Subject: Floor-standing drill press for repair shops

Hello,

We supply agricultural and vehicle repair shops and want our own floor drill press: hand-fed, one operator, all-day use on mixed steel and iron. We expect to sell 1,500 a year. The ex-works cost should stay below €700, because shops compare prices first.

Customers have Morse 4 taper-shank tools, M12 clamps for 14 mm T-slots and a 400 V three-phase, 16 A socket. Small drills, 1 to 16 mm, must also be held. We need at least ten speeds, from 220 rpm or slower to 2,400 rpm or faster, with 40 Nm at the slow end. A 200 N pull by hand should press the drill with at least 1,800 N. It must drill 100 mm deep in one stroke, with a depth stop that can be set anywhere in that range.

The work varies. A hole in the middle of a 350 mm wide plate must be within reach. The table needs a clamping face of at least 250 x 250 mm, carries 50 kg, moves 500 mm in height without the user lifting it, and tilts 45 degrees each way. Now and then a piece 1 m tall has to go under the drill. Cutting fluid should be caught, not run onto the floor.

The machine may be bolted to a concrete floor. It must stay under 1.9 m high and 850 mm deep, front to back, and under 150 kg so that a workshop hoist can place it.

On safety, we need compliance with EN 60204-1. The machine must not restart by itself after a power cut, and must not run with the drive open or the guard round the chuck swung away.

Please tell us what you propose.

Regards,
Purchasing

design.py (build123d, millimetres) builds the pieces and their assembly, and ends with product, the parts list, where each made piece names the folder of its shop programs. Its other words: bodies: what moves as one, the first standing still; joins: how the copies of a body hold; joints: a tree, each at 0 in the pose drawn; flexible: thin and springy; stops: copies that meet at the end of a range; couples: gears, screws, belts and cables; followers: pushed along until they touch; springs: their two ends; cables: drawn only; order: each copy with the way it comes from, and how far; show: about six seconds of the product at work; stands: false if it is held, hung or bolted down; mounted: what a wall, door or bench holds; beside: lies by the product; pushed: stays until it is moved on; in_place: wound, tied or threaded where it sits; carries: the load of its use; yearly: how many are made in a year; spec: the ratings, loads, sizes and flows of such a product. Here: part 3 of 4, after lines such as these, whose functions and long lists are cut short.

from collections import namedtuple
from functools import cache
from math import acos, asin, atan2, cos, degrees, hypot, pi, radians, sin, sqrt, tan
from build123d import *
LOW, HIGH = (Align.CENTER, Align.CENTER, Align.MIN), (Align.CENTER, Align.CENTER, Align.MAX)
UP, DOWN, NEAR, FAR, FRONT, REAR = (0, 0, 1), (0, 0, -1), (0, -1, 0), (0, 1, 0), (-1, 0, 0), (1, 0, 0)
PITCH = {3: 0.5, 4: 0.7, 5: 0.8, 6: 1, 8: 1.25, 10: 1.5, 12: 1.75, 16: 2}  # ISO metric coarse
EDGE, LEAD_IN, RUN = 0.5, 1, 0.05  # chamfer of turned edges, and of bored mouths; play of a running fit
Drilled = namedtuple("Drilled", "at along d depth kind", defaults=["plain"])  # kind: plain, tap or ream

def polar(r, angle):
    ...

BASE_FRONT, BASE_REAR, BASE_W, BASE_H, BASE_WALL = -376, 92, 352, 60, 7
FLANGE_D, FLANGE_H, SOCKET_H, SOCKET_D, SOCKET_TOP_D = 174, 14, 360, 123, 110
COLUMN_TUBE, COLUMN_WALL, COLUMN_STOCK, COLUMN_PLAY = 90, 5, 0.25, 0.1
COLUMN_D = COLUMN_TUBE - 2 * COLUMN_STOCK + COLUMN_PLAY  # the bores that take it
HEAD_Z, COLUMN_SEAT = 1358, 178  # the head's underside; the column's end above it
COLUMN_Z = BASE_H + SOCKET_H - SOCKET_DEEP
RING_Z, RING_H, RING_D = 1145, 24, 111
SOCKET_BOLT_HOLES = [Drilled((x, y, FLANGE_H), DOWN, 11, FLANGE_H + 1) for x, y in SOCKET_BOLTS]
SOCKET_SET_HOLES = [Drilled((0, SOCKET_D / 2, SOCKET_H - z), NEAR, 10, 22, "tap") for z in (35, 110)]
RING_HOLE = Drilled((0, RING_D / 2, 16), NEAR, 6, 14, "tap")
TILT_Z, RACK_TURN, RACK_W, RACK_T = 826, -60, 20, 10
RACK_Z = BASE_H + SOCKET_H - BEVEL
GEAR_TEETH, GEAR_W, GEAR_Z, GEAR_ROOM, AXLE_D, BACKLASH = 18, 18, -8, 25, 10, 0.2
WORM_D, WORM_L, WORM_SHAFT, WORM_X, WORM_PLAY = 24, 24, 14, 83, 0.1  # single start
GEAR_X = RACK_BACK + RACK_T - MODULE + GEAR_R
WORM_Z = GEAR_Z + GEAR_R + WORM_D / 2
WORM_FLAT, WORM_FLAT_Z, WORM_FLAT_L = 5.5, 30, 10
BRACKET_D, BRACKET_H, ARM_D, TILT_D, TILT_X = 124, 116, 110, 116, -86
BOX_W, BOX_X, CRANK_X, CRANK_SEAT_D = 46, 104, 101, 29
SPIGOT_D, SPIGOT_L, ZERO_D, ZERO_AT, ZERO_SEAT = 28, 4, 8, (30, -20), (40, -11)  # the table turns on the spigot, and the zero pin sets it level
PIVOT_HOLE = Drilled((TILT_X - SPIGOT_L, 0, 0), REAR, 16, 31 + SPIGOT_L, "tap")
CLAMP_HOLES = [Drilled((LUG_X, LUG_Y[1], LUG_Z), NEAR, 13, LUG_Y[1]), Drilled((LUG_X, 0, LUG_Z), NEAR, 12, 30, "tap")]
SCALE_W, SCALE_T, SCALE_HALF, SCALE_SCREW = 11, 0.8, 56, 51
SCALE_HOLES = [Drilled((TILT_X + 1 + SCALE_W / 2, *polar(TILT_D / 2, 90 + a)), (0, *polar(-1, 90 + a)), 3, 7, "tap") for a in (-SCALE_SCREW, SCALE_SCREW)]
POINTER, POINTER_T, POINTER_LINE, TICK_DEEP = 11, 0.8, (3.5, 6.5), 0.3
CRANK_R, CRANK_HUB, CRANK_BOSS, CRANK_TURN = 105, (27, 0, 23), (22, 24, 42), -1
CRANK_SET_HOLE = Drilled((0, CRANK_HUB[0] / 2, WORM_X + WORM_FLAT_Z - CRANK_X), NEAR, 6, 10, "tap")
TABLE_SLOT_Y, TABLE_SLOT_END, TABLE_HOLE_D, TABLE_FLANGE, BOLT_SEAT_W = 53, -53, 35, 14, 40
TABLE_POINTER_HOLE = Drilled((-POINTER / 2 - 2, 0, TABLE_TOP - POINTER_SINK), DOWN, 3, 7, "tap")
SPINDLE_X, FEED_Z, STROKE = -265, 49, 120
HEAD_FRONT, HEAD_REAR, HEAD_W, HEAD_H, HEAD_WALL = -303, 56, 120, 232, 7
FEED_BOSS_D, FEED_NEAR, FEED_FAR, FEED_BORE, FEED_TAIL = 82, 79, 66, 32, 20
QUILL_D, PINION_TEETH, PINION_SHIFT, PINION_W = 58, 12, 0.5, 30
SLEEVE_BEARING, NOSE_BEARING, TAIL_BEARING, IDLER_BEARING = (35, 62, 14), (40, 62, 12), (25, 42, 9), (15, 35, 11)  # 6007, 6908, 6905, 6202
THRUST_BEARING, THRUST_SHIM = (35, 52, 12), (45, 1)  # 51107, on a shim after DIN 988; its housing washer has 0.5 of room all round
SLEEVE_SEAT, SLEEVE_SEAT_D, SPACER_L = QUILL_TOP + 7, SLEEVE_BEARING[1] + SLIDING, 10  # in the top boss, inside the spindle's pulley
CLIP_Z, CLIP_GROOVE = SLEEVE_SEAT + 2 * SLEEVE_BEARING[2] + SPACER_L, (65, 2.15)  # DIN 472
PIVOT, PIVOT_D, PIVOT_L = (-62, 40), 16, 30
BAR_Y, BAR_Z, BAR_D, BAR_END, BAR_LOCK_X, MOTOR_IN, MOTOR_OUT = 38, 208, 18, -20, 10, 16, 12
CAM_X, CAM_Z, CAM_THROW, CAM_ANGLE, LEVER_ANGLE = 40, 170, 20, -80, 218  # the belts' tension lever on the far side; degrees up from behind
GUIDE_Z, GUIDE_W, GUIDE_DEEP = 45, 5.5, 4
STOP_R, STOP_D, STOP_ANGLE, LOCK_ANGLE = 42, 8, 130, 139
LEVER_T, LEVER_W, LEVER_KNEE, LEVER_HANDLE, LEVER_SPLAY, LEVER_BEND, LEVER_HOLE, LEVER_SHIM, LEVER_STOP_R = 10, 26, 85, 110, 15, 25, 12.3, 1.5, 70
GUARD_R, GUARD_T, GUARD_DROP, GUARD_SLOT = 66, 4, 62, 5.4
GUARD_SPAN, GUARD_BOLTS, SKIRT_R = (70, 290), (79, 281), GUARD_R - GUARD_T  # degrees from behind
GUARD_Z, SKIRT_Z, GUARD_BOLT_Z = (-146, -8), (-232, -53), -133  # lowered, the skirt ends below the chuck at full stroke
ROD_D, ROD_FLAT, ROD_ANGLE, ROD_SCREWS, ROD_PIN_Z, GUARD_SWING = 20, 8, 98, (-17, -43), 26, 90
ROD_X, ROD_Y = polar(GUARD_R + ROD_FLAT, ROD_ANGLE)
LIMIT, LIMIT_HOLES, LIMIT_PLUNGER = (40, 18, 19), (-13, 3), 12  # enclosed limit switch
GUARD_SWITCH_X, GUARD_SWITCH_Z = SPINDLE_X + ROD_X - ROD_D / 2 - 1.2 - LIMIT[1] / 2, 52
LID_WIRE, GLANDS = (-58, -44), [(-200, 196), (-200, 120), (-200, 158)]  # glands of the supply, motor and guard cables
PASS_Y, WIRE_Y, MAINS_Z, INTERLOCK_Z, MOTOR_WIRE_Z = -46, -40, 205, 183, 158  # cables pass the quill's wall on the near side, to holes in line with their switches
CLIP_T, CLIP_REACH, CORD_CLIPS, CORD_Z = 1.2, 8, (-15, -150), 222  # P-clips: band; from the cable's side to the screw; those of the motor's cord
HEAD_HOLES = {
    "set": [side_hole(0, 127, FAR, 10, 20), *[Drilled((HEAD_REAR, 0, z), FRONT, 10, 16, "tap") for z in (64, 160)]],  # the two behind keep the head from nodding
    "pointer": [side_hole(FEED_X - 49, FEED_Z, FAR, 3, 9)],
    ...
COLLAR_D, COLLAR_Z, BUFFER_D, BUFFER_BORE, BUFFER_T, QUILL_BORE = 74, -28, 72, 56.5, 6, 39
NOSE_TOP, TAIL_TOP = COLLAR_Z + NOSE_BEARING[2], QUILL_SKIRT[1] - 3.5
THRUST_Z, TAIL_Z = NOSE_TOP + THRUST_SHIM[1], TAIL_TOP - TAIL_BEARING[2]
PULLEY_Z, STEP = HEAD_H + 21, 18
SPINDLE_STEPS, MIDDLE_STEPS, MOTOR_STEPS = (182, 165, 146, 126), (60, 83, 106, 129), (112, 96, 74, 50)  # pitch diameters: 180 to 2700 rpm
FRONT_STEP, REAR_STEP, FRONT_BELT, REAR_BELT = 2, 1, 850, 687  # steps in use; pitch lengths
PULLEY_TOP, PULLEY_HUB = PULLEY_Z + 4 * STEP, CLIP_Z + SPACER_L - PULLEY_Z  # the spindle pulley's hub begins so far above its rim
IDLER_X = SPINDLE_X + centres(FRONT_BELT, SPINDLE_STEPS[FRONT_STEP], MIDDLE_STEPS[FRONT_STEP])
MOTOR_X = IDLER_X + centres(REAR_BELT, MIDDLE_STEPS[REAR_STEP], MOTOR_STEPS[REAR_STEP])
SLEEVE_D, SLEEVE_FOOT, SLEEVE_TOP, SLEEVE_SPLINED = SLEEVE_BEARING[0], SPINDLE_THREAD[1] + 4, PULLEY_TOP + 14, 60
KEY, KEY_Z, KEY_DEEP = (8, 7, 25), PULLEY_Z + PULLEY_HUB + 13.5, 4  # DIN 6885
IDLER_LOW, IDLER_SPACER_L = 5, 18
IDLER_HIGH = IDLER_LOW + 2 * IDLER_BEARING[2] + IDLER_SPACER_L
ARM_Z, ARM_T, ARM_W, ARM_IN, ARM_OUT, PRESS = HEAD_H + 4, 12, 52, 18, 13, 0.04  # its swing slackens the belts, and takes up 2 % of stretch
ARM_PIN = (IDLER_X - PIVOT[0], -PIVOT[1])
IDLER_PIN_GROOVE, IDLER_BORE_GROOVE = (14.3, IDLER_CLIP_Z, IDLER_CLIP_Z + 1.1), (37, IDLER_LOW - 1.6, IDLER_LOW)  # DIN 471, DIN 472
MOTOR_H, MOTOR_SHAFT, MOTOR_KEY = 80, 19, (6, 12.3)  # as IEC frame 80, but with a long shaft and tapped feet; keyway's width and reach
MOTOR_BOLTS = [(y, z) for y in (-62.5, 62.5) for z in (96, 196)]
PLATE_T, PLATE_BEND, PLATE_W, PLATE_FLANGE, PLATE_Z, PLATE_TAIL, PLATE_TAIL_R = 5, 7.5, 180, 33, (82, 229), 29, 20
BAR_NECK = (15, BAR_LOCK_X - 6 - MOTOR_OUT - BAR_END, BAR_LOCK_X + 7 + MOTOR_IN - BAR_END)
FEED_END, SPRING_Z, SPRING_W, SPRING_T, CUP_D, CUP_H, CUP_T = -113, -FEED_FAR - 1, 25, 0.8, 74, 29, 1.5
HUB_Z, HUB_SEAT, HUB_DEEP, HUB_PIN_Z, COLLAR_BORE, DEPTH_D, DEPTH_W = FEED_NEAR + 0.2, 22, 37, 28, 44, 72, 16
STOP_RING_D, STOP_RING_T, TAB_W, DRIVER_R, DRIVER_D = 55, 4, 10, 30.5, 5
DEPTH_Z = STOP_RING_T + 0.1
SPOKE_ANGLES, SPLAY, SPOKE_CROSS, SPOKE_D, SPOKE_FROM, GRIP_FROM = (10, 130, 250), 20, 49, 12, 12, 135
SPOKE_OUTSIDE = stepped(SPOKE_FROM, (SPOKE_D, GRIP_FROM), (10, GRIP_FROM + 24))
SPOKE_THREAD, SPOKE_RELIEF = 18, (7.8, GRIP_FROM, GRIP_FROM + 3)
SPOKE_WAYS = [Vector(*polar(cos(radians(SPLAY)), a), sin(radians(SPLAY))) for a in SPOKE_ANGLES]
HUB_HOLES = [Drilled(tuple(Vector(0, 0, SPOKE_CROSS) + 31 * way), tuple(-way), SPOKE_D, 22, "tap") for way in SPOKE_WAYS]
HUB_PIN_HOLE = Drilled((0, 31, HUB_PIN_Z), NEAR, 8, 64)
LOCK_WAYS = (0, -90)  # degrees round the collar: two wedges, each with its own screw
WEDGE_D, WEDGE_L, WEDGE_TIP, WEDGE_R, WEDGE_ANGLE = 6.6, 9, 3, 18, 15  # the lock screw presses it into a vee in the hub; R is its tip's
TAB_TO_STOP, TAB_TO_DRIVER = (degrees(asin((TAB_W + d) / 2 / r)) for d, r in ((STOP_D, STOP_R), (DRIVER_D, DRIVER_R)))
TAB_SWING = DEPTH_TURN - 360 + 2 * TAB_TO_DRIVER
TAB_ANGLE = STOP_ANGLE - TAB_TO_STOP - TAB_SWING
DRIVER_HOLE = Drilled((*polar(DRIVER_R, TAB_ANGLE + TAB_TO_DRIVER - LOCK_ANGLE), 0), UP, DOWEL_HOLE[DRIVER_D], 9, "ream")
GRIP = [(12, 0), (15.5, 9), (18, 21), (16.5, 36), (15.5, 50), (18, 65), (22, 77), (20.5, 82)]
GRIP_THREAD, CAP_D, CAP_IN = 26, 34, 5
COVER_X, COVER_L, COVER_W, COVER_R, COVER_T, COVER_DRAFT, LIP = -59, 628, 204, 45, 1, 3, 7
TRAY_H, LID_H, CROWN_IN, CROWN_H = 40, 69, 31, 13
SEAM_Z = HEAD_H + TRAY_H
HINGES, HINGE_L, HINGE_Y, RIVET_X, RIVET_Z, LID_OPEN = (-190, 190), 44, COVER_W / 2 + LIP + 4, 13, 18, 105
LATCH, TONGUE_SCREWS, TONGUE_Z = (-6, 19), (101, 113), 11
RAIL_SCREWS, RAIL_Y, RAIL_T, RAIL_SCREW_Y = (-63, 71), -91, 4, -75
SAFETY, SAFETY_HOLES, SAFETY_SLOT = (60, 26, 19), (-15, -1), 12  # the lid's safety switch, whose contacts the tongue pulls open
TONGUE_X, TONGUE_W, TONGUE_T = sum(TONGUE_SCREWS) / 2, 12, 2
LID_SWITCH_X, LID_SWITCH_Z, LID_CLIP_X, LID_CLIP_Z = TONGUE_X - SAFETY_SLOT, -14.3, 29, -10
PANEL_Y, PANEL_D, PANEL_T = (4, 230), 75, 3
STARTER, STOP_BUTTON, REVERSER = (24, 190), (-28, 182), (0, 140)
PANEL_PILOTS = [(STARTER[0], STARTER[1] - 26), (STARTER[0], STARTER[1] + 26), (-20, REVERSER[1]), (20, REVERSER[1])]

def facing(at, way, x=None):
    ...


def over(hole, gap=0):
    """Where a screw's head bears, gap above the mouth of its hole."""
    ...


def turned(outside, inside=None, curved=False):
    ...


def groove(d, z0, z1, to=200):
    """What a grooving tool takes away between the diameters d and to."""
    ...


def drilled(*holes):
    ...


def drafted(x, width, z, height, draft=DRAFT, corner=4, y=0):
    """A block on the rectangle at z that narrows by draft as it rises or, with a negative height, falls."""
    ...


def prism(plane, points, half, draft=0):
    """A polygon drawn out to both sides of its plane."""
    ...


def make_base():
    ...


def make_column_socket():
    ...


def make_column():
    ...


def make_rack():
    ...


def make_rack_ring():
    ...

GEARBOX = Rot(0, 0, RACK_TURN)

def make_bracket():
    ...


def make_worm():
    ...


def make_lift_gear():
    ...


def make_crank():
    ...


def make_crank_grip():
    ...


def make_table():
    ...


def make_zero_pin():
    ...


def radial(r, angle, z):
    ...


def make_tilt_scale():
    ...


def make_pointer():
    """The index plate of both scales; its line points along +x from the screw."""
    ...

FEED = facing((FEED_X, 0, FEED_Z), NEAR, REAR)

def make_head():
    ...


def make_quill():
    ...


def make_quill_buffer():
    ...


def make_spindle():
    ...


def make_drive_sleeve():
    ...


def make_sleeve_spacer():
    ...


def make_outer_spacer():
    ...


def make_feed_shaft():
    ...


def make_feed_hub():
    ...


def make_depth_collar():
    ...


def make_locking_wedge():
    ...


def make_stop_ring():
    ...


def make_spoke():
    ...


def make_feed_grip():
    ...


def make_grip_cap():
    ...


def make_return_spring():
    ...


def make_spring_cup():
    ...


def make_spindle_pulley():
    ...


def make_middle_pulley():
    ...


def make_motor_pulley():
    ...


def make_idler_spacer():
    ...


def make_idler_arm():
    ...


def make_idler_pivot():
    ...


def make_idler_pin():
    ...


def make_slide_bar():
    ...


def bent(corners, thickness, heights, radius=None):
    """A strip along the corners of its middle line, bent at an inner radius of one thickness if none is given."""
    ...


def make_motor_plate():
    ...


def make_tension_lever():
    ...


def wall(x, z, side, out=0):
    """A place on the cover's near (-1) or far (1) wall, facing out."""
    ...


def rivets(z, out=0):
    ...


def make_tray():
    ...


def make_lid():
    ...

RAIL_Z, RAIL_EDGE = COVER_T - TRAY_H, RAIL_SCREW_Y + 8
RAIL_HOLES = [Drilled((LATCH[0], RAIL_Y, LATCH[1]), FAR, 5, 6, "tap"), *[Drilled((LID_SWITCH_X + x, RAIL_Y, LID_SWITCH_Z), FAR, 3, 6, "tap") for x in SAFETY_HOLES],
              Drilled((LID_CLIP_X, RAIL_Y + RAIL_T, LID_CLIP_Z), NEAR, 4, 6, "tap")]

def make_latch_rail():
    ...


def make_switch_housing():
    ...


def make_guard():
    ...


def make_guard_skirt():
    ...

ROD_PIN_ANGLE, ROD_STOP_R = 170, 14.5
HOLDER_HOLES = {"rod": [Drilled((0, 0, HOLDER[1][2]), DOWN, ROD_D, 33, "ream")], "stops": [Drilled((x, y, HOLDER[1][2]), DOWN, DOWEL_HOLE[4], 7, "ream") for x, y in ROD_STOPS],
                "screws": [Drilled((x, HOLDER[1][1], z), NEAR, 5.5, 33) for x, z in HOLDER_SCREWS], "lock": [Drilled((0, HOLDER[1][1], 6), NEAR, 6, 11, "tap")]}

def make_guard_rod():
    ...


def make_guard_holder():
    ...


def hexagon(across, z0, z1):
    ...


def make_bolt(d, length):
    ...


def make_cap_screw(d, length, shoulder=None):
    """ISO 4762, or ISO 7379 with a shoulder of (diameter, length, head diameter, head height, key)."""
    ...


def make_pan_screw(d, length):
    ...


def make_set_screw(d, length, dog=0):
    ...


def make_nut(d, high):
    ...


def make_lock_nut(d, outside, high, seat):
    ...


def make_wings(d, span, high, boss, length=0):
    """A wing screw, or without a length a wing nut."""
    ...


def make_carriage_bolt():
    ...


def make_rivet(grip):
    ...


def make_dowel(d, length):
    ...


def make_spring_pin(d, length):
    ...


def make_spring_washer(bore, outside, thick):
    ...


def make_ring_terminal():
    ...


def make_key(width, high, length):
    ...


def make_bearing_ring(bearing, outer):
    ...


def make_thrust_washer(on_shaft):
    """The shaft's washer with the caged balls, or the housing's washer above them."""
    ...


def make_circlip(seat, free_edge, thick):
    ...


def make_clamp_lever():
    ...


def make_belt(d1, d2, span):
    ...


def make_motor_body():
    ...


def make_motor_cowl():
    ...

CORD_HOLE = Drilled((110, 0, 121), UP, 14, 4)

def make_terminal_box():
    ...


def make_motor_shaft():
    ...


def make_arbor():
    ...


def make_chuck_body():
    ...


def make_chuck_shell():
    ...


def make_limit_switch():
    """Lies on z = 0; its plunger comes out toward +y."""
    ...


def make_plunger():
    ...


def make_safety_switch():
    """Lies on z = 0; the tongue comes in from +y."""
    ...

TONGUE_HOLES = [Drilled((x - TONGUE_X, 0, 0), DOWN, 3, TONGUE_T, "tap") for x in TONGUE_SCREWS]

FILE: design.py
def make_tongue():
    z = -TONGUE_T / 2
    with BuildPart() as tongue:
        add(Plane.YZ * bent([(6, z), (-6, z), (-6, -16)], TONGUE_T, (-TONGUE_W, TONGUE_W)))
        add(Plane.YZ * bent([(-6, -16), (-6, -23.5), (-26, -24.5)], TONGUE_T, (-TONGUE_W / 2, TONGUE_W / 2)))
        add(drilled(*TONGUE_HOLES), mode=Mode.SUBTRACT)
    return tongue.part


def make_starter():
    with BuildPart() as starter:
        add([drafted((-21, 21), 60, 0, 6, 3), drafted((-19, 19), 42, 0, -55, 0, 1)])
        with Locations((0, -26), (0, 26)):
            Cylinder(1.6, 6, align=LOW, mode=Mode.SUBTRACT)
            with Locations((0, 0, 2)):
                Cylinder(3.2, 6, align=LOW, mode=Mode.SUBTRACT)
        add([drafted((-10.1, 10.1), 13.2, 6, -8, 0, 2, y) for y in (-11, 11)], mode=Mode.SUBTRACT)
    return starter.part


def make_button(high):
    return drafted((-10, 10), 13, 1, high, 0, 2)


def make_stop_body():
    return turned([(10, -46), (10, -14), (11, -14), (11, 0), (14.5, 0), (14, 5)], [(0, -46), (0, -6), (6.1, -6), (6.1, 5)])


def make_stop_head():
    return turned([(6, -2), (6, 9), (15, 9), (15, 13), (12, 16), (5, 17.5)])

def make_reverser():
    with BuildPart() as switch:
        add([drafted((-24, 24), 36, 0, 3, 0), turned([(15, -52), (15, 0)])])
        with Locations((-20, 0), (20, 0)):
            Cylinder(1.6, 3, align=LOW, mode=Mode.SUBTRACT)
            with Locations((0, 0, 2)):
                Cylinder(3.2, 3, align=LOW, mode=Mode.SUBTRACT)
        Cylinder(3.05, 20, mode=Mode.SUBTRACT)
    return switch.part


def make_reverser_knob():
    with BuildPart() as knob:
        add(turned([(3, -9), (3, 3.1), (12, 3.1), (11, 8)]))
        add(prism(Plane.YZ, [(-20, 8), (-20, 22), (-5, 21), (8, 12), (10, 8)], 3.5))
    return knob.part


def make_gland():
    with BuildPart() as gland:
        add([turned([(8, -8), (8, 0), (7.6, 0), (7.6, 5.5), (10.6, 5.5), (10.6, 20), (7.6, 25)]), hexagon(19, 0, 3.5)])
        Cylinder(4.5, 60, mode=Mode.SUBTRACT)
    return gland.part


def make_grommet():
    return turned([(7, -3), (7, -1), (5, -1), (5, 0), (7, 0), (7, 2)], [(3.5, -3), (3.5, 2)])


def make_cord_bush():
    with BuildPart() as bush:
        add(turned([(6.1, -11), (7.4, -3), (7, -3), (7, 0), (8.5, 0), (8, 3)], [(4, -11), (4, 3)]))
        Box(20, 1, 11, align=HIGH, mode=Mode.SUBTRACT)
    return bush.part


def make_clip(d):
    """A P-clip round its screw; the cable runs along y, on the side of -x."""
    x, r = -CLIP_REACH - d / 2, d / 2 + CLIP_T
    with BuildPart() as clip:
        with BuildSketch(Plane.XZ):
            with Locations((x, 0)):
                Rectangle(5 - x, 2 * CLIP_T, align=Align.MIN)
            with Locations((x, r)):
                Circle(r)
                Circle(d / 2, mode=Mode.SUBTRACT)
        extrude(amount=5, both=True)
        Cylinder(2.2, 2 * CLIP_T, align=LOW, mode=Mode.SUBTRACT)
    return clip.part


def make_plug():
    with BuildPart() as plug:
        add(turned([(10, 0), (14, 25), (26, 55), (31, 85), (31, 92), (28, 92), (28, 128)], [(0, 0), (0, 94), (25, 94), (25, 128)]))
        with Locations((0, 0, 94)), PolarLocations(13, 5):
            Cylinder(2.5, 30, align=LOW)
    return plug.part


def make_hinge_leaf(fixed):
    """A cranked leaf on a pin along z; x points away from the cover, y up."""
    way, lean = -1 if fixed else 1, tan(radians(COVER_DRAFT))
    x = lambda y: COVER_W / 2 - HINGE_Y - y * lean
    crank = degrees(atan2(9, x(9)))
    with BuildPart() as leaf:
        add(prism(Plane.XY, [(px, way * py) for px, py in [(0, 0), (x(9), 9), (x(26), 26), (x(26) + 1.5, 26), (x(9.8) + 1.5, 9.8), polar(1.5, crank - 90)]], HINGE_L / 2))
        if fixed:
            add(Rot(0, 0, crank - LID_OPEN) * prism(Plane.XY, [(0, -1.5), (10, -1.5), (10, -3.5), (0, -3.5)], HINGE_L / 2))  # opening stop
        Cylinder(3.7, HINGE_L, mode=Mode.SUBTRACT)
        Cylinder(3.75, HINGE_L / 2 - 0.2 if fixed else 0.1, mode=Mode.SUBTRACT, align=LOW)
        for z0, z1 in ((-HINGE_L / 2, -10.1), (10.1, HINGE_L / 2)) if fixed else ((-10, 10),):
            add(turned([(3.72, z0), (3.72, z1)]))
        Cylinder(1.5 if fixed else 1.55, HINGE_L, mode=Mode.ADD if fixed else Mode.SUBTRACT)
        with Locations(*[facing((x(RIVET_Z), way * RIVET_Z, z), (1, way * lean, 0)) for z in (-RIVET_X, RIVET_X)]):
            Cylinder(2, 6, mode=Mode.SUBTRACT)
    return leaf.part


# ---- Places
HEAD, BRACKET = Pos(0, 0, HEAD_Z), Pos(0, 0, TILT_Z)
SOCKET, RING, TABLE, LIFT = Pos(0, 0, BASE_H), Pos(0, 0, RING_Z), BRACKET * Pos(TILT_X, 0, 0), BRACKET * GEARBOX
WORM = LIFT * facing((WORM_X, 0, WORM_Z), REAR, DOWN)
GEAR = LIFT * facing((GEAR_X, 0, GEAR_Z), FAR, FRONT)

CRANK = WORM * Location((0, 0, CRANK_X - WORM_X + 0.2), (0, 0, CRANK_TURN))
HANDLE = CRANK * Pos(CRANK_R, 0, CRANK_BOSS[2])
SPINDLE, SHAFT, MOTOR, IDLER = HEAD * Pos(SPINDLE_X, 0, 0), HEAD * FEED, HEAD * Pos(MOTOR_X, 0, 0), HEAD * Pos(IDLER_X, 0, PULLEY_Z)
HUB, ARM, PLATE = SHAFT * Pos(0, 0, HUB_Z), HEAD * Pos(*PIVOT, ARM_Z), MOTOR * Pos(-MOTOR_H, 0, 0)
DEPTH, STOP_RING = HUB * Location((0, 0, DEPTH_Z), (0, 0, LOCK_ANGLE)), HUB * Rot(0, 0, TAB_ANGLE)
LOCKS = [DEPTH * Rot(0, 0, a) for a in LOCK_WAYS]
LEVER = HEAD * facing((CAM_X, HEAD_W / 2, CAM_Z), FAR, (cos(radians(LEVER_ANGLE)), 0, sin(radians(LEVER_ANGLE))))
ZERO_PIN = TABLE * facing((-TABLE_FLANGE, *ZERO_AT), FRONT)
SPOKES = [HUB * facing((0, 0, SPOKE_CROSS), way) for way in SPOKE_WAYS]
COVER, PANEL = HEAD * Pos(COVER_X, 0, SEAM_Z), HEAD * facing((HEAD_FRONT, 0, 0), FRONT, NEAR)
HINGE_PLACES = [COVER * facing((x, HINGE_Y, 0), REAR, FAR) for x in HINGES]
ROD = SPINDLE * Pos(ROD_X, ROD_Y, 0)
LID_SWITCH = COVER * facing((LID_SWITCH_X, RAIL_Y + RAIL_T + SAFETY[2], LID_SWITCH_Z), NEAR, REAR)
GUARD_SWITCH = HEAD * facing((GUARD_SWITCH_X, HEAD_W / 2 + LIMIT[2], GUARD_SWITCH_Z), NEAR, DOWN)
LID_CLIP, MOTOR_CLIPS = COVER * facing(RAIL_HOLES[-1].at, FAR, UP), [HEAD * facing(hole.at, FAR, DOWN) for hole in HEAD_HOLES["clips"]]
STARTER_AT, STOP_BUTTON_AT, REVERSER_AT = (PANEL * Pos(*at, PANEL_D) for at in (STARTER, STOP_BUTTON, REVERSER))
PLUG, EARTHS = facing((0, 215, 31), FAR), [HEAD * facing(hole.at, FRONT, UP) for hole in HEAD_HOLES["earth"]]

if __name__ == "__main__":
    holes = {name: [HEAD * over(hole) for hole in group] for name, group in HEAD_HOLES.items()}
    out = lambda place, z: place * Pos(0, 0, z)
    spoke, grip, cap, pointer, spacer, bar = make_spoke(), make_feed_grip(), make_grip_cap(), make_pointer(), make_sleeve_spacer(), make_slide_bar()
    sleeve_levels, idler_levels = (SLEEVE_SEAT, CLIP_Z - SLEEVE_BEARING[2]), (IDLER_LOW, IDLER_HIGH - IDLER_BEARING[2])
    pointers = [TABLE * Pos(TABLE_POINTER_HOLE.at), HEAD * facing(HEAD_HOLES["pointer"][0].at, NEAR, REAR)]
    motor_bolts = [*[PLATE * facing((0, y, BAR_Z), REAR) for y in (-BAR_Y, BAR_Y)], *[PLATE * facing((-PLATE_T, y, z), FRONT) for y, z in MOTOR_BOLTS],
                   out(MOTOR, PULLEY_TOP + 4)]
    assembly = Compound(children=[
        Location() * make_base(),  # Base-1
        SOCKET * make_column_socket(),  # Column socket-1
        *[SOCKET * over(hole) * make_bolt(10, 30) for hole in SOCKET_BOLT_HOLES],  # Socket bolt
        Pos(0, 0, COLUMN_Z) * make_column(),  # Column-1
        *[SOCKET * facing((0, (COLUMN_D - COLUMN_PLAY) / 2 + 12, hole.at[2]), FAR) * make_set_screw(10, 12) for hole in SOCKET_SET_HOLES],  # Column set screw
        *[HEAD * over(hole, (COLUMN_D - COLUMN_PLAY) / 2 + 12 - hypot(*hole.at[:2])) * make_set_screw(10, 12) for hole in HEAD_HOLES["set"]],  # Column set screw
        Pos(0, 0, RACK_Z) * GEARBOX * make_rack(),  # Rack-1
        RING * make_rack_ring(),  # Rack ring-1
        RING * over(RING_HOLE, (COLUMN_D - COLUMN_PLAY - RING_D) / 2 + 8) * make_set_screw(6, 8),  # Small set screw-1
        BRACKET * make_bracket(),  # Bracket-1
        BRACKET * facing(CLAMP_HOLES[0].at, FAR, FRONT) * make_clamp_lever(),  # Clamp lever-1
        WORM * make_worm(),  # Worm-1
        WORM * groove(15, 0, 2.5, 28),  # Worm washer-1
        GEAR * make_lift_gear(),  # Lift gear-1
        out(GEAR, -20) * make_dowel(AXLE_D, 40),  # Gear axle-1
        CRANK * make_crank(),  # Crank-1
        CRANK * over(CRANK_SET_HOLE, WORM_FLAT + 8 - CRANK_HUB[0] / 2) * make_set_screw(6, 8),  # Small set screw-2
        out(HANDLE, 0.3) * make_crank_grip(),  # Crank grip-1
        HANDLE * make_cap_screw(10, 16, (12, 60, 18, 9, 6)),  # Grip screw-1
        TABLE * make_table(),  # Table-1
        BRACKET * over(PIVOT_HOLE, TABLE_FLANGE - SPIGOT_L) * make_spring_washer(16.2, 27.4, 3.5),  # Pivot washer-1
        BRACKET * over(PIVOT_HOLE, TABLE_FLANGE - SPIGOT_L + 3.5) * make_bolt(16, 45),  # Pivot bolt-1
        ZERO_PIN * make_zero_pin(),  # Zero pin-1
        BRACKET * facing((TILT_X + 1, 0, 0), REAR, UP) * make_tilt_scale(),  # Tilt scale-1
        *[place * pointer for place in pointers],  # Pointer
        *[out(place, POINTER_T) * make_pan_screw(3, 6) for place in pointers],  # Plate screw
        *[BRACKET * over(hole, SCALE_T) * make_pan_screw(3, 6) for hole in SCALE_HOLES],  # Plate screw
        HEAD * make_head(),  # Head-1
        SPINDLE * make_quill(),  # Quill-1
        SPINDLE * make_quill_buffer(),  # Quill buffer-1
        out(holes["guide"][0], HEAD_FRONT - SPINDLE_X + QUILL_D / 2 - GUIDE_DEEP + 0.2 + 20) * make_set_screw(8, 20, 4),  # Guide screw-1
        holes["guide"][0] * make_nut(8, 4),  # Guide nut-1
        SPINDLE * make_spindle(),  # Spindle-1
        out(SPINDLE, COLLAR_Z) * make_bearing_ring(NOSE_BEARING, True),  # Nose bearing outer-1
        out(SPINDLE, COLLAR_Z) * make_bearing_ring(NOSE_BEARING, False),  # Nose bearing inner-1
        SPINDLE * groove(THRUST_BEARING[0] + 0.1, NOSE_TOP, THRUST_Z, THRUST_SHIM[0]),  # Thrust shim-1
        out(SPINDLE, THRUST_Z) * make_thrust_washer(True),  # Thrust bearing inner-1
        out(SPINDLE, THRUST_Z) * make_thrust_washer(False),  # Thrust bearing outer-1
        out(SPINDLE, TAIL_Z) * make_bearing_ring(TAIL_BEARING, True),  # Tail bearing outer-1
        out(SPINDLE, TAIL_Z) * make_bearing_ring(TAIL_BEARING, False),  # Tail bearing inner-1
        out(SPINDLE, TAIL_TOP) * make_lock_nut(25, 38, 10.5, 30),  # Spindle nut-1
        SPINDLE * make_arbor(),  # Arbor-1
        SPINDLE * make_chuck_body(),  # Chuck body-1
        SPINDLE * make_chuck_shell(),  # Chuck shell-1
        SPINDLE * make_drive_sleeve(),  # Drive sleeve-1
        *[out(SPINDLE, z) * make_bearing_ring(SLEEVE_BEARING, True) for z in sleeve_levels],  # Sleeve bearing outer
        *[out(SPINDLE, z) * make_bearing_ring(SLEEVE_BEARING, False) for z in sleeve_levels],  # Sleeve bearing inner
        *[out(SPINDLE, z + SLEEVE_BEARING[2]) * spacer for z in sleeve_levels],  # Sleeve spacer
        out(SPINDLE, SLEEVE_SEAT + SLEEVE_BEARING[2]) * make_outer_spacer(),  # Outer spacer-1
        out(SPINDLE, CLIP_Z) * make_circlip(CLIP_GROOVE[0], 54, 2),  # Head circlip-1
        SPINDLE * facing((SLEEVE_D / 2 - KEY_DEEP, 0, KEY_Z), REAR, UP) * make_key(*KEY),  # Pulley key-1
        out(SPINDLE, PULLEY_Z) * make_spindle_pulley(),  # Spindle pulley-1
        out(SPINDLE, PULLEY_TOP) * make_lock_nut(35, 52, 11.5, 44),  # Pulley nut-1
        SHAFT * make_feed_shaft(),  # Feed shaft-1
        HUB * make_feed_hub(),  # Feed hub-1
        HUB * over(HUB_PIN_HOLE, -11) * make_spring_pin(8, 40),  # Hub pin-1
        *[place * spoke for place in SPOKES],  # Spoke
        *[out(place, GRIP_FROM) * grip for place in SPOKES],  # Feed grip
        *[out(place, GRIP_FROM + GRIP[-1][1]) * cap for place in SPOKES],  # Grip cap
        DEPTH * make_depth_collar(),  # Depth collar-1
        *[place * facing((0, 0, DEPTH_W / 2), REAR, UP) * make_locking_wedge() for place in LOCKS],  # Locking wedge
        *[place * facing((WEDGE_R + WEDGE_L + 20, 0, DEPTH_W / 2), REAR, FAR) * make_wings(8, 31, 15, 14, 20) for place in LOCKS],  # Depth lock screw
        DEPTH * over(DRIVER_HOLE, -8.5) * make_dowel(DRIVER_D, 12),  # Collar pin-1
        STOP_RING * make_stop_ring(),  # Stop ring-1
        out(holes["stop"][0], -16) * make_dowel(STOP_D, 20),  # Depth stop pin-1
        out(SHAFT, SPRING_Z) * make_return_spring(),  # Return spring-1
        out(SHAFT, -FEED_FAR) * make_spring_cup(),  # Spring cup-1
        out(holes["cup"][0], 4) * make_spring_pin(4, 16),  # Cup pin-1
        out(SHAFT, -FEED_FAR - CUP_H - 2.6) * groove(13, 0, 2.5, 24),  # Cup washer-1
        *[out(SHAFT, -FEED_FAR - CUP_H - 8.6 - 6 * k) * make_nut(12, 6) for k in range(2)],  # Cup nut
        ARM * make_idler_arm(),  # Idler arm-1
        ARM * make_idler_pivot(),  # Idler pivot-1
        ARM * Pos(*ARM_PIN) * make_idler_pin(),  # Idler pin-1
        IDLER * make_middle_pulley(),  # Middle pulley-1
        *[out(IDLER, z) * make_bearing_ring(IDLER_BEARING, True) for z in idler_levels],  # Idler bearing outer
        *[out(IDLER, z) * make_bearing_ring(IDLER_BEARING, False) for z in idler_levels],  # Idler bearing inner
        out(IDLER, IDLER_LOW + IDLER_BEARING[2]) * make_idler_spacer(),  # Idler spacer-1
        out(IDLER, IDLER_LOW - 1.5) * make_circlip(IDLER_BORE_GROOVE[0], 30, 1.5),  # Idler bore circlip-1
        out(IDLER, IDLER_HIGH) * make_circlip(IDLER_PIN_GROOVE[0], 18.7, 1),  # Idler pin circlip-1
        PLATE * make_motor_plate(),  # Motor plate-1
        *[HEAD * facing((BAR_END, y, BAR_Z), REAR) * bar for y in (-BAR_Y, BAR_Y)],  # Slide bar
        *[place * make_spring_washer(8.1, 14.8, 2) for place in motor_bolts],  # Motor lock washer
        *[out(place, 2) * make_bolt(8, 20) for place in motor_bolts],  # Motor bolt
        out(MOTOR, PULLEY_TOP) * groove(8.4, 0, 4, 23),  # Pulley washer-1
        HEAD * facing((BAR_LOCK_X, BAR_Y + BAR_NECK[0] / 2 + 50, BAR_Z), FAR, DOWN) * make_clamp_lever(),  # Clamp lever-2
        LEVER * groove(12.1, 0, LEVER_SHIM, 18),  # Lever shim-1
        out(LEVER, LEVER_SHIM) * make_tension_lever(),  # Tension lever-1
        LEVER * make_cap_screw(10, 16, (12, 12, 18, 9, 6)),  # Lever screw-1
        out(holes["lever stop"][0], -10) * make_dowel(STOP_D, 20),  # Lever stop pin-1
        MOTOR * make_motor_body(),  # Motor body-1
        MOTOR * make_motor_cowl(),  # Motor cowl-1
        MOTOR * make_terminal_box(),  # Motor terminal box-1
        MOTOR * over(CORD_HOLE) * make_cord_bush(),  # Cord bush-1
        MOTOR * make_motor_shaft(),  # Motor shaft-1
        out(MOTOR, PULLEY_Z) * make_motor_pulley(),  # Motor pulley-1
        out(SPINDLE, PULLEY_Z + (FRONT_STEP + 0.5) * STEP) * make_belt(SPINDLE_STEPS[FRONT_STEP], MIDDLE_STEPS[FRONT_STEP], IDLER_X - SPINDLE_X),  # Front belt-1
        out(IDLER, (REAR_STEP + 0.5) * STEP) * make_belt(MIDDLE_STEPS[REAR_STEP], MOTOR_STEPS[REAR_STEP], MOTOR_X - IDLER_X),  # Rear belt-1
        COVER * make_tray(),  # Tray-1
        *[out(place, COVER_T) * make_spring_washer(6.1, 9.9, 1.6) for place in holes["tray"]],  # Tray lock washer
        *[out(place, COVER_T + 1.6) * make_cap_screw(6, 12) for place in holes["tray"]],  # Tray screw
        COVER * make_lid(),  # Lid-1
        *[place * make_hinge_leaf(True) for place in HINGE_PLACES],  # Hinge tray leaf
        *[place * make_hinge_leaf(False) for place in HINGE_PLACES],  # Hinge lid leaf
        *[COVER * place * make_rivet(2.5) for z in (-RIVET_Z, RIVET_Z) for place in rivets(z, 1.5)],  # Hinge rivet

        COVER * make_latch_rail(),  # Latch rail-1
        *[COVER * Pos(x, RAIL_SCREW_Y, RAIL_Z + RAIL_T) * make_pan_screw(4, 10) for x in RAIL_SCREWS],  # Pan screw
        *[COVER * Pos(x, RAIL_SCREW_Y, -TRAY_H - 0.9) * make_spring_washer(4.1, 7.6, 0.9) for x in RAIL_SCREWS],  # Rail lock washer
        *[COVER * Pos(x, RAIL_SCREW_Y, -TRAY_H - 4.1) * make_nut(4, 3.2) for x in RAIL_SCREWS],  # Rail nut
        COVER * over(RAIL_HOLES[0]) * make_cap_screw(5, 9.5, (6, 12, 10, 4.5, 3)),  # Lid screw-1
        COVER * wall(TONGUE_X, TONGUE_Z, -1, -COVER_T) * make_tongue(),  # Switch tongue-1
        *[COVER * wall(x, TONGUE_Z, -1) * make_pan_screw(3, 6) for x in TONGUE_SCREWS],  # Plate screw
        LID_SWITCH * make_safety_switch(),  # Safety switch-1
        GUARD_SWITCH * make_limit_switch(),  # Limit switch-1
        GUARD_SWITCH * make_plunger(),  # Limit switch plunger-1
        *[place * facing((x, 0, 0), DOWN) * make_pan_screw(3, 25) for place, xs in ((LID_SWITCH, SAFETY_HOLES), (GUARD_SWITCH, LIMIT_HOLES)) for x in xs],  # Switch screw
        LID_CLIP * make_clip(6),  # Lid cable clip-1
        out(LID_CLIP, 2 * CLIP_T) * make_pan_screw(4, 6),  # Clip screw-1
        HEAD * Pos(*LID_WIRE, HEAD_H + COVER_T) * make_grommet(),  # Grommet-1
        PANEL * make_switch_housing(),  # Switch housing-1
        *[out(place, PANEL_T) * make_pan_screw(4, 10) for place in holes["panel"]],  # Pan screw
        *[place * make_ring_terminal() for place in EARTHS],  # Earth lug
        *[out(place, 0.8) * make_spring_washer(4.1, 7.6, 0.9) for place in EARTHS],  # Earth lock washer
        *[out(place, 1.7) * make_pan_screw(4, 8) for place in EARTHS],  # Earth screw
        STARTER_AT * make_starter(),  # No-volt switch-1
        STARTER_AT * Pos(0, -11, 0) * make_button(15),  # Start button-1
        STARTER_AT * Pos(0, 11, 0) * make_button(20),  # Stop button-1
        STOP_BUTTON_AT * make_stop_body(),  # Emergency stop-1
        STOP_BUTTON_AT * make_stop_head(),  # Emergency stop head-1
        out(STOP_BUTTON_AT, -PANEL_T - 4) * make_nut(22, 4),  # Emergency stop nut-1
        REVERSER_AT * make_reverser(),  # Reversing switch-1
        REVERSER_AT * make_reverser_knob(),  # Reversing knob-1
        *[PANEL * Pos(*at, PANEL_D + 2) * make_pan_screw(2.9, 9.5) for at in PANEL_PILOTS],  # Tapping screw
        *[place * make_gland() for place in holes["gland"]],  # Cable gland
        PLUG * make_plug(),  # Plug-1
        ROD * make_guard_holder(),  # Guard holder-1
        *[ROD * over(hole) * make_cap_screw(5, 40) for hole in HOLDER_HOLES["screws"]],  # Holder screw
        *[ROD * over(hole, -6) * make_dowel(4, 10) for hole in HOLDER_HOLES["stops"]],  # Guard stop pin
        ROD * facing((0, (ROD_D - RUN) / 2 + 16, HOLDER_HOLES["lock"][0].at[2]), FAR, UP) * make_wings(6, 33, 17, 13, 16),  # Guard lock screw-1
        ROD * Rot(0, 0, ROD_ANGLE - 90) * make_guard_rod(),  # Guard rod-1
        ROD * radial(-7, ROD_PIN_ANGLE, ROD_PIN_Z) * make_dowel(4, 24),  # Rod pin-1
        SPINDLE * make_guard(),  # Guard-1
        *[SPINDLE * radial(SKIRT_R - 0.13, ROD_ANGLE, z) * Rot(180, 0, 0) * make_pan_screw(4, 10) for z in ROD_SCREWS],  # Pan screw
        SPINDLE * make_guard_skirt(),  # Guard skirt-1
        *[SPINDLE * radial(SKIRT_R - GUARD_T - 0.37, a, GUARD_BOLT_Z) * Rot(180, 0, 0) * make_carriage_bolt() for a in GUARD_BOLTS],  # Skirt bolt
        *[SPINDLE * radial(GUARD_R, a, GUARD_BOLT_Z) * Rot(0, 0, 50) * make_wings(5, 25, 13, 10) for a in GUARD_BOLTS],  # Skirt nut
        *[place * make_clip(8) for place in MOTOR_CLIPS],  # Motor cord clip
        *[out(place, 2 * CLIP_T) * make_pan_screw(4, 10) for place in MOTOR_CLIPS],  # Pan screw
    ])


def copies(name, last, first=1):
    return [f"{name}-{k}" for k in range(first, last + 1)]


def one(*names):
    return [f"{name}-1" for name in names]


def point(place, *at):
    return tuple((place * Pos(*at or (0, 0, 0))).position)


def way(place, *along):
    return tuple(Vector(point(place, *along or UP)) - place.position)


def made(name, material, finish, **more):
    return {name: {"folder": name.lower().replace(" ", "_"), "material": material, "finish": finish, **more}}


def bought(name, what, finish="zinc steel", material=None, **more):
    return {name: {"bought": what, "finish": finish, **({"material": material} if material else {}), **more}}


def thread(male, d, start, end, pitch=None):
    start, end = (p if isinstance(p, tuple) else (0, 0, p) for p in (start, end))
    return {"male": male, "d": d, "pitch": pitch or PITCH[d], "from": start, "to": end}


def tapped(holes):
    return [thread(False, h.d, h.at, tuple(Vector(h.at) + Vector(h.along) * h.depth)) for h in holes]


def joint(name, kind, on, moves, place, axis=UP, span=None, **more):
    return {"name": name, "type": kind, "on": on, "moves": moves, "at": point(place), "axis": way(place, *axis), **({"range": span} if span else {}), **more}


def put(names, come, travel=40, **more):
    return {"put": [names] if isinstance(names, str) else names, "from": come, "travel": travel, **more}


def locked(name, fastener, come, *numbers):
    return [put(copies(f"{name} {part}", *numbers), come) for part in ("lock washer", fastener)]


def group(name, steps, come, travel):
    return [{"group": name, "steps": steps}, put("@" + name, come, travel)]


def cable(d, finish, *through):
    return {"d": d, "finish": finish, "through": [[body, point(place, *at), way(place, *along)] for body, place, at, along in through]}


def wire(finish, start, end):
    """A core inside the switch housing, in a bow between two terminals."""
    (x0, y0, _), (x1, y1, _) = ((PANEL.inverse() * place * Pos(at)).position for place, at in (start, end))
    return cable(2.5, finish, ("frame", *start, DOWN), ("frame", PANEL, ((x0 + x1) / 2, (y0 + y1) / 2, 7), (x1 - x0, y1 - y0, 0)), ("frame", *end, UP))


IRON, C45, S355, FREE_CUTTING, SHEET = "cast iron", "steel C45", "structural steel S355", "free-cutting steel 11SMnPb30", "steel DC01"
BLUE, BLACK, DARK = "#44719f paint", "black paint", "blackened steel"
MOTOR_NAME = "three-phase foot motor for drill presses, shaft 19 x 70 at 80 mm, 1.1 kW, 1420 rpm, 400 V, IP54"
CHUCK_NAME, HINGE_NAME, LIMIT_NAME = "keyless drill chuck 1 to 16 mm, B18", "cranked cover hinge 44 mm with stop", "enclosed plunger limit switch, positive-break NC, 400 V 3 A, IP65"
STARTER_NAME, SMALL_WASHER = "no-volt release switch, 3-pole, 400 V 10 A, with overload trip", "spring lock washer M4, DIN 127 B, 4.1 x 7.6 x 0.9"
STOP_NAME, REVERSER_NAME = "emergency stop button 22 mm, 30 mm head, twist release, 1 NC, 400 V", "reversing cam switch 1-0-2, 3-pole, 400 V 10 A"
LIFT_DOWN, LIFT_UP = BASE_H + SOCKET_H + BRACKET_H / 2 - TILT_Z, 220
TAB_RANGE = [TAB_SWING - 360 + 2 * TAB_TO_STOP, TAB_SWING]
ACROSS_RACK, OUTWARD, ROD_OUT = way(LIFT, *FAR), way(LIFT, *REAR), (*polar(1, ROD_ANGLE), 0)
bearing = lambda name, k=1: [f"{name} bearing outer-{k}", f"{name} bearing inner-{k}"]
back = lambda along: tuple(-Vector(along))
through_gland = lambda k: [("frame", HEAD, (GLANDS[k][0], y, GLANDS[k][1]), NEAR) for y in (90, 45)]
wire_way = lambda z: [("frame", HEAD, (x, y, z), FRONT) for x, y in ((SPINDLE_X, PASS_Y), (HEAD_FRONT, WIRE_Y))]
on_starter = lambda z: ("frame", STARTER_AT, (-WIRE_Y - STARTER[0] - 1, z - STARTER[1], -55), UP)  # the terminal in line with the hole
LID_WIRE_Z, GUARD_WIRE_Z = INTERLOCK_Z + 3.5, INTERLOCK_Z - 3.5  # one above the other in their hole
through_clip = lambda place, d, side: [("frame", place, (-CLIP_REACH - d / 2, side * y, d / 2 + CLIP_T), (0, side, 0)) for y in (-5, 5)]
MAINS_WAY = [("frame", PLUG, (0, 0, 2), DOWN), ("frame", Pos(), (0, 185, 63), UP), ("frame", HEAD, (0, 185, 60), UP), ("frame", HEAD, (-130, 165, GLANDS[0][1]), FRONT),
             *through_gland(0), *wire_way(MAINS_Z)]
MOTOR_WAY = [("motor", MOTOR, (72, 0, 165), REAR), *[("motor", MOTOR * over(CORD_HOLE), (0, 0, z), UP) for z in (-9, 4)],
             ("motor", MOTOR, (72, 62, 42), (-0.7, 0.6, -0.4)), ("motor", MOTOR, (-20, 108, 110), (-0.5, 0, 0.9)), ("motor", MOTOR, (-112, 100, CORD_Z), FRONT),
             *through_clip(MOTOR_CLIPS[0], 8, 1), *through_clip(MOTOR_CLIPS[1], 8, 1), ("frame", HEAD, (-183, 86, 202), (0, 0.7, -0.7)),
             ("frame", HEAD, (-189, 120, 151), (-0.25, 0, -1)), *through_gland(1), *wire_way(MOTOR_WIRE_Z)]
LID_WAY = [("frame", LID_SWITCH, (-SAFETY[0] / 2, -7, SAFETY[2] / 2), FRONT), *through_clip(LID_CLIP, 6, -1),  # clipped to the rail, below the lowest belt
           ("frame", HEAD, (LID_WIRE[0] + 1, LID_WIRE[1] - 19, HEAD_H + 19), (-0.1, 1, 0)), ("frame", HEAD, (*LID_WIRE, HEAD_H), DOWN),
           ("frame", HEAD, (-105, PASS_Y, LID_WIRE_Z), FRONT), *wire_way(LID_WIRE_Z)]
GUARD_WAY = [("frame", GUARD_SWITCH, (-LIMIT[0] / 2, 0, LIMIT[2] / 2), FRONT), ("frame", HEAD, (-232, 120, GLANDS[2][1]), REAR), *through_gland(2), *wire_way(GUARD_WIRE_Z)]
L1, L2, L3 = "brown plastic", "black plastic", "grey plastic"

product = {
    "name": "Floor column drill", "yearly": 1500,
    "pieces": {
        **made("Base", IRON, BLUE), **made("Column socket", IRON, BLUE), **made("Column", S355, "bright steel"),
        **made("Rack", C45, "bright steel"), **made("Rack ring", IRON, BLUE), **made("Bracket", IRON, BLUE), **made("Worm", C45, DARK),
        **made("Lift gear", "alloy steel 42CrMo4", DARK), **made("Crank", IRON, BLACK), **made("Crank grip", "bakelite", "#303236 plastic"), **made("Table", IRON, BLUE),
        **made("Tilt scale", "aluminium 5052-H32", "aluminium"), **made("Pointer", "aluminium 5052-H32", "aluminium"),
        **made("Head", IRON, "#cfd2d0 paint"), **made("Quill", C45, "bright steel"), **made("Quill buffer", "rubber NBR", "black rubber"),
        **made("Spindle", "alloy steel 42CrMo4", "steel"), **made("Drive sleeve", C45, "steel"), **made("Sleeve spacer", FREE_CUTTING, "steel"),
        **made("Feed shaft", "alloy steel 42CrMo4", "steel"), **made("Feed hub", FREE_CUTTING, "chrome", threads=tapped(HUB_HOLES)),
        **made("Depth collar", FREE_CUTTING, "chrome"),
        **made("Spoke", "alloy steel 42CrMo4", "chrome", threads=[thread(True, SPOKE_D, SPOKE_FROM, SPOKE_FROM + SPOKE_THREAD), thread(True, 10, SPOKE_RELIEF[2], SPOKE_OUTSIDE[-1][1])]),
        **made("Feed grip", "bakelite", "#2a2b2e plastic", threads=[thread(False, 10, 0, GRIP_THREAD)]), **made("Grip cap", "bakelite", "#2a2b2e plastic"),
        **made("Return spring", "spring steel", "blackened steel", flexible=True), **made("Spring cup", SHEET, "chrome"),
        **made("Spindle pulley", IRON, "cast iron"), **made("Middle pulley", IRON, "cast iron"), **made("Motor pulley", IRON, "cast iron"),
        **made("Idler arm", S355, DARK), **made("Idler pivot", C45, "steel"), **made("Idler pin", C45, "steel"),
        **made("Idler spacer", FREE_CUTTING, "steel"), **made("Motor plate", S355, BLACK), **made("Slide bar", C45, DARK),
        **made("Tray", SHEET, BLACK), **made("Lid", SHEET, BLACK), **made("Latch rail", "mild steel S235", "zinc steel"),
        **made("Switch housing", "ABS V0", "black plastic"),
        **made("Guard", "PC", "clear"), **made("Guard skirt", "PC", "clear"), **made("Guard rod", FREE_CUTTING, "zinc steel"),
        **made("Guard holder", "aluminium 6061-T6", "aluminium"), **made("Zero pin", C45, DARK), **made("Outer spacer", FREE_CUTTING, "steel"),
        **made("Stop ring", S355, DARK), **made("Tension lever", S355, DARK), **made("Locking wedge", "brass C360", "brass"),
        **bought("Socket bolt", "ISO4017 M10x30", DARK), **bought("Pivot bolt", "ISO4017 M16x45", DARK), **bought("Motor bolt", "ISO4017 M8x20"),
        **bought("Column set screw", "ISO4026 M10x12", DARK), **bought("Small set screw", "ISO4026 M6x8", DARK),
        **bought("Guide screw", "dog point set screw ISO 4028 M8x20", DARK, threads=[thread(True, 8, 0, -16)]), **bought("Guide nut", "ISO4035 M8"),
        **bought("Tray screw", "ISO4762 M6x12"), **bought("Holder screw", "ISO4762 M5x40"), **bought("Plate screw", "ISO7045 M3x6"),
        **bought("Switch screw", "ISO7045 M3x25"), **bought("Pan screw", "ISO7045 M4x10", DARK), **bought("Earth screw", "ISO7045 M4x8"),
        **bought("Earth lug", "crimp earth lug for an M4 screw, 1.5 mm2", "tin", "copper, tinned"), **bought("Earth lock washer", SMALL_WASHER),
        **bought("Rail lock washer", SMALL_WASHER, DARK), **bought("Tray lock washer", "spring lock washer M6 for cap screws, DIN 7980, 6.1 x 9.9 x 1.6"),
        **bought("Motor lock washer", "spring lock washer M8, DIN 127 B, 8.1 x 14.8 x 2"),
        **bought("Tapping screw", "TAPPING 2.9x9.5", DARK), **bought("Rail nut", "ISO4032 M4", DARK), **bought("Cup nut", "ISO4035 M12"), **bought("Cup washer", "ISO7089 M12"),
        **bought("Worm washer", "ISO7089 M14"), **bought("Pivot washer", "spring lock washer M16, DIN 127 B, 16.2 x 27.4 x 3.5", DARK), **bought("Pulley washer", "heavy washer DIN 6340, 8.4 x 23 x 4, hardened"),
        **{name: {"bought": f"hardened dowel pin {d} m6 x {length}, steel, ISO 8734", "material": "hardened steel, 60 HRC", "finish": finish} for name, d, length, finish in (
            ("Gear axle", AXLE_D, 40, "steel"), ("Depth stop pin", STOP_D, 20, DARK), ("Lever stop pin", STOP_D, 20, DARK),
            ("Collar pin", DRIVER_D, 12, "steel"), ("Guard stop pin", 4, 10, "steel"), ("Rod pin", 4, 24, "steel"))},
        **bought("Hinge rivet", "RIVET 4x2.5", DARK),
        **bought("Hub pin", "slotted spring pin ISO 8752 8 x 40, heavy duty, 42.76 kN", DARK, "spring steel"),
        **bought("Cup pin", "slotted spring pin ISO 8752 4 x 16, heavy duty, 11.24 kN", DARK, "spring steel"),
        **bought("Pulley key", "parallel key DIN6885 A 8 x 7 x 25, steel C45", "steel", C45),
        **bought("Grip screw", "shoulder screw 12 x 60, M10, ISO 7379, 12.9", DARK, threads=[thread(True, 10, 0, -16)]),
        **bought("Lid screw", "shoulder screw 6 x 12, M5, ISO 7379, 12.9", DARK, threads=[thread(True, 5, 0, -9.5)]),
        **bought("Lever screw", "shoulder screw 12 x 12, M10, ISO 7379, 12.9", DARK, threads=[thread(True, 10, 0, -16)]),
        **bought("Lever shim", "shim ring DIN 988, 12 x 18 x 1.5", "steel"), **bought("Thrust shim", "shim ring DIN 988, 35 x 45 x 1", "steel"),
        **bought("Clamp lever", "adjustable clamping lever M12 x 50, lever 108 mm, zinc", BLACK, threads=[thread(True, 12, 0, -50)]),
        **bought("Depth lock screw", "wing screw M8 x 20, American form, wings 31", DARK, threads=[thread(True, 8, 0, -20)]),
        **bought("Guard lock screw", "wing screw M6 x 16, DIN 316", DARK, threads=[thread(True, 6, 0, -16)]),
        **bought("Skirt bolt", "carriage bolt M5 x 16, DIN 603", DARK, threads=[thread(True, 5, -3.5, -16)]), **bought("Skirt nut", "DIN315 M5", DARK),
        **bought("Spindle nut", "slotted shaft nut with nylon locking ring, GUK M25x1.5, 38 x 10.5", DARK, threads=[thread(False, 25, 0, 10.5, 1.5)]),
        **bought("Pulley nut", "slotted shaft nut with nylon locking ring, GUK M35x1.5, 52 x 11.5", DARK, threads=[thread(False, 35, 0, 11.5, 1.5)]),
        **bought("Head circlip", "bore circlip DIN 472 62 x 2, groove 65 x 2.15", DARK, "spring steel", flexible=True),
        **bought("Idler bore circlip", "bore circlip DIN 472 35 x 1.5, groove 37 x 1.6", DARK, "spring steel", flexible=True),
        **bought("Idler pin circlip", "shaft circlip DIN 471 15 x 1, groove 14.3 x 1.1", DARK, "spring steel", flexible=True),
        **{f"{name} bearing {ring}": {"bought": what, "finish": "steel"} for ring in ("outer", "inner") for name, what in (
            ("Nose", "ball bearing 6908-2RS C3, 40 x 62 x 12"), ("Tail", "ball bearing 6905-2RS C3, 25 x 42 x 9"),
            ("Sleeve", "ball bearing 6007-2RS C3, 35 x 62 x 14"), ("Idler", "ball bearing 6202-2RS, 15 x 35 x 11"),
            ("Thrust", "thrust ball bearing 51107 after DIN 711, 35 x 52 x 12"))},
        **bought("Arbor", "drill chuck arbor DIN 238, Morse 4 to B18", "steel", "case-hardening steel 16MnCr5"),
        **bought("Chuck body", CHUCK_NAME, "#6b686c steel"), **bought("Chuck shell", CHUCK_NAME, "#6b686c steel"),
        **bought("Front belt", f"cogged V-belt XPZ, 10 x 8, pitch length {FRONT_BELT}", "black rubber", "rubber", flexible=True),
        **bought("Rear belt", f"cogged V-belt XPZ, 10 x 8, pitch length {REAR_BELT}", "black rubber", "rubber", flexible=True),
        **bought("Motor body", MOTOR_NAME, "aluminium", "aluminium", grams=9000, threads=tapped([Drilled((-MOTOR_H, y, z), REAR, 8, 15) for y, z in MOTOR_BOLTS])),
        **bought("Motor cowl", MOTOR_NAME, BLACK, "mild steel", grams=300), **bought("Motor terminal box", MOTOR_NAME, "black plastic", "PA6", grams=150),
        **bought("Motor shaft", MOTOR_NAME, "steel", C45, grams=1400, threads=[thread(False, 8, PULLEY_TOP - 2, PULLEY_TOP - 22)]),
        **bought("Hinge tray leaf", HINGE_NAME, BLACK), **bought("Hinge lid leaf", HINGE_NAME, BLACK),
        **bought("Limit switch", LIMIT_NAME, "black plastic", "PBT-GF30", grams=25), **bought("Limit switch plunger", LIMIT_NAME, "steel"),
        **bought("Safety switch", "tongue-operated safety switch, positive-break NC, 400 V 3 A, IP65", "black plastic", "PBT-GF30", grams=45),
        **bought("Switch tongue", "cranked actuator tongue, sold with the interlock", "stainless steel", "stainless steel 304", threads=tapped(TONGUE_HOLES)),

        **{name: {"bought": f"nylon P-clip {d} mm, 10 wide, M4, black", "finish": "black plastic", "material": "PA6", "flexible": True}
           for name, d in (("Lid cable clip", 6), ("Motor cord clip", 8))}, **bought("Clip screw", "ISO7045 M4x6", DARK),

        **bought("Grommet", "rubber grommet for a 10 mm hole, 10 x 7, 1 mm panel", "black rubber", "rubber", flexible=True),
        **bought("Cord bush", "strain relief bushing, hole 14, round cord 8", "black plastic", "PA6"),
        **bought("No-volt switch", STARTER_NAME, "black plastic", "PA6", grams=120), **bought("Start button", STARTER_NAME, "#1d4a2c plastic", "PA6"),
        **bought("Stop button", STARTER_NAME, "#d0506a plastic", "PA6"),
        **bought("Emergency stop", STOP_NAME, "yellow plastic", "PA6", threads=[thread(True, 22, 0, -14, 1)]),
        **bought("Emergency stop head", STOP_NAME, "#c0281e plastic", "PA6"),
        **bought("Emergency stop nut", "panel nut M22x1", "black plastic", "PA6", threads=[thread(False, 22, 0, 4, 1)]),
        **bought("Reversing switch", REVERSER_NAME, "black plastic", "PA6", grams=80), **bought("Reversing knob", REVERSER_NAME, "black plastic", "PA6"),
        **bought("Cable gland", "GLAND M16", "black plastic"), **bought("Plug", "CEE plug 16 A 400 V, 3 phases, neutral and earth", "#c0281e plastic", "PA6", grams=150)},
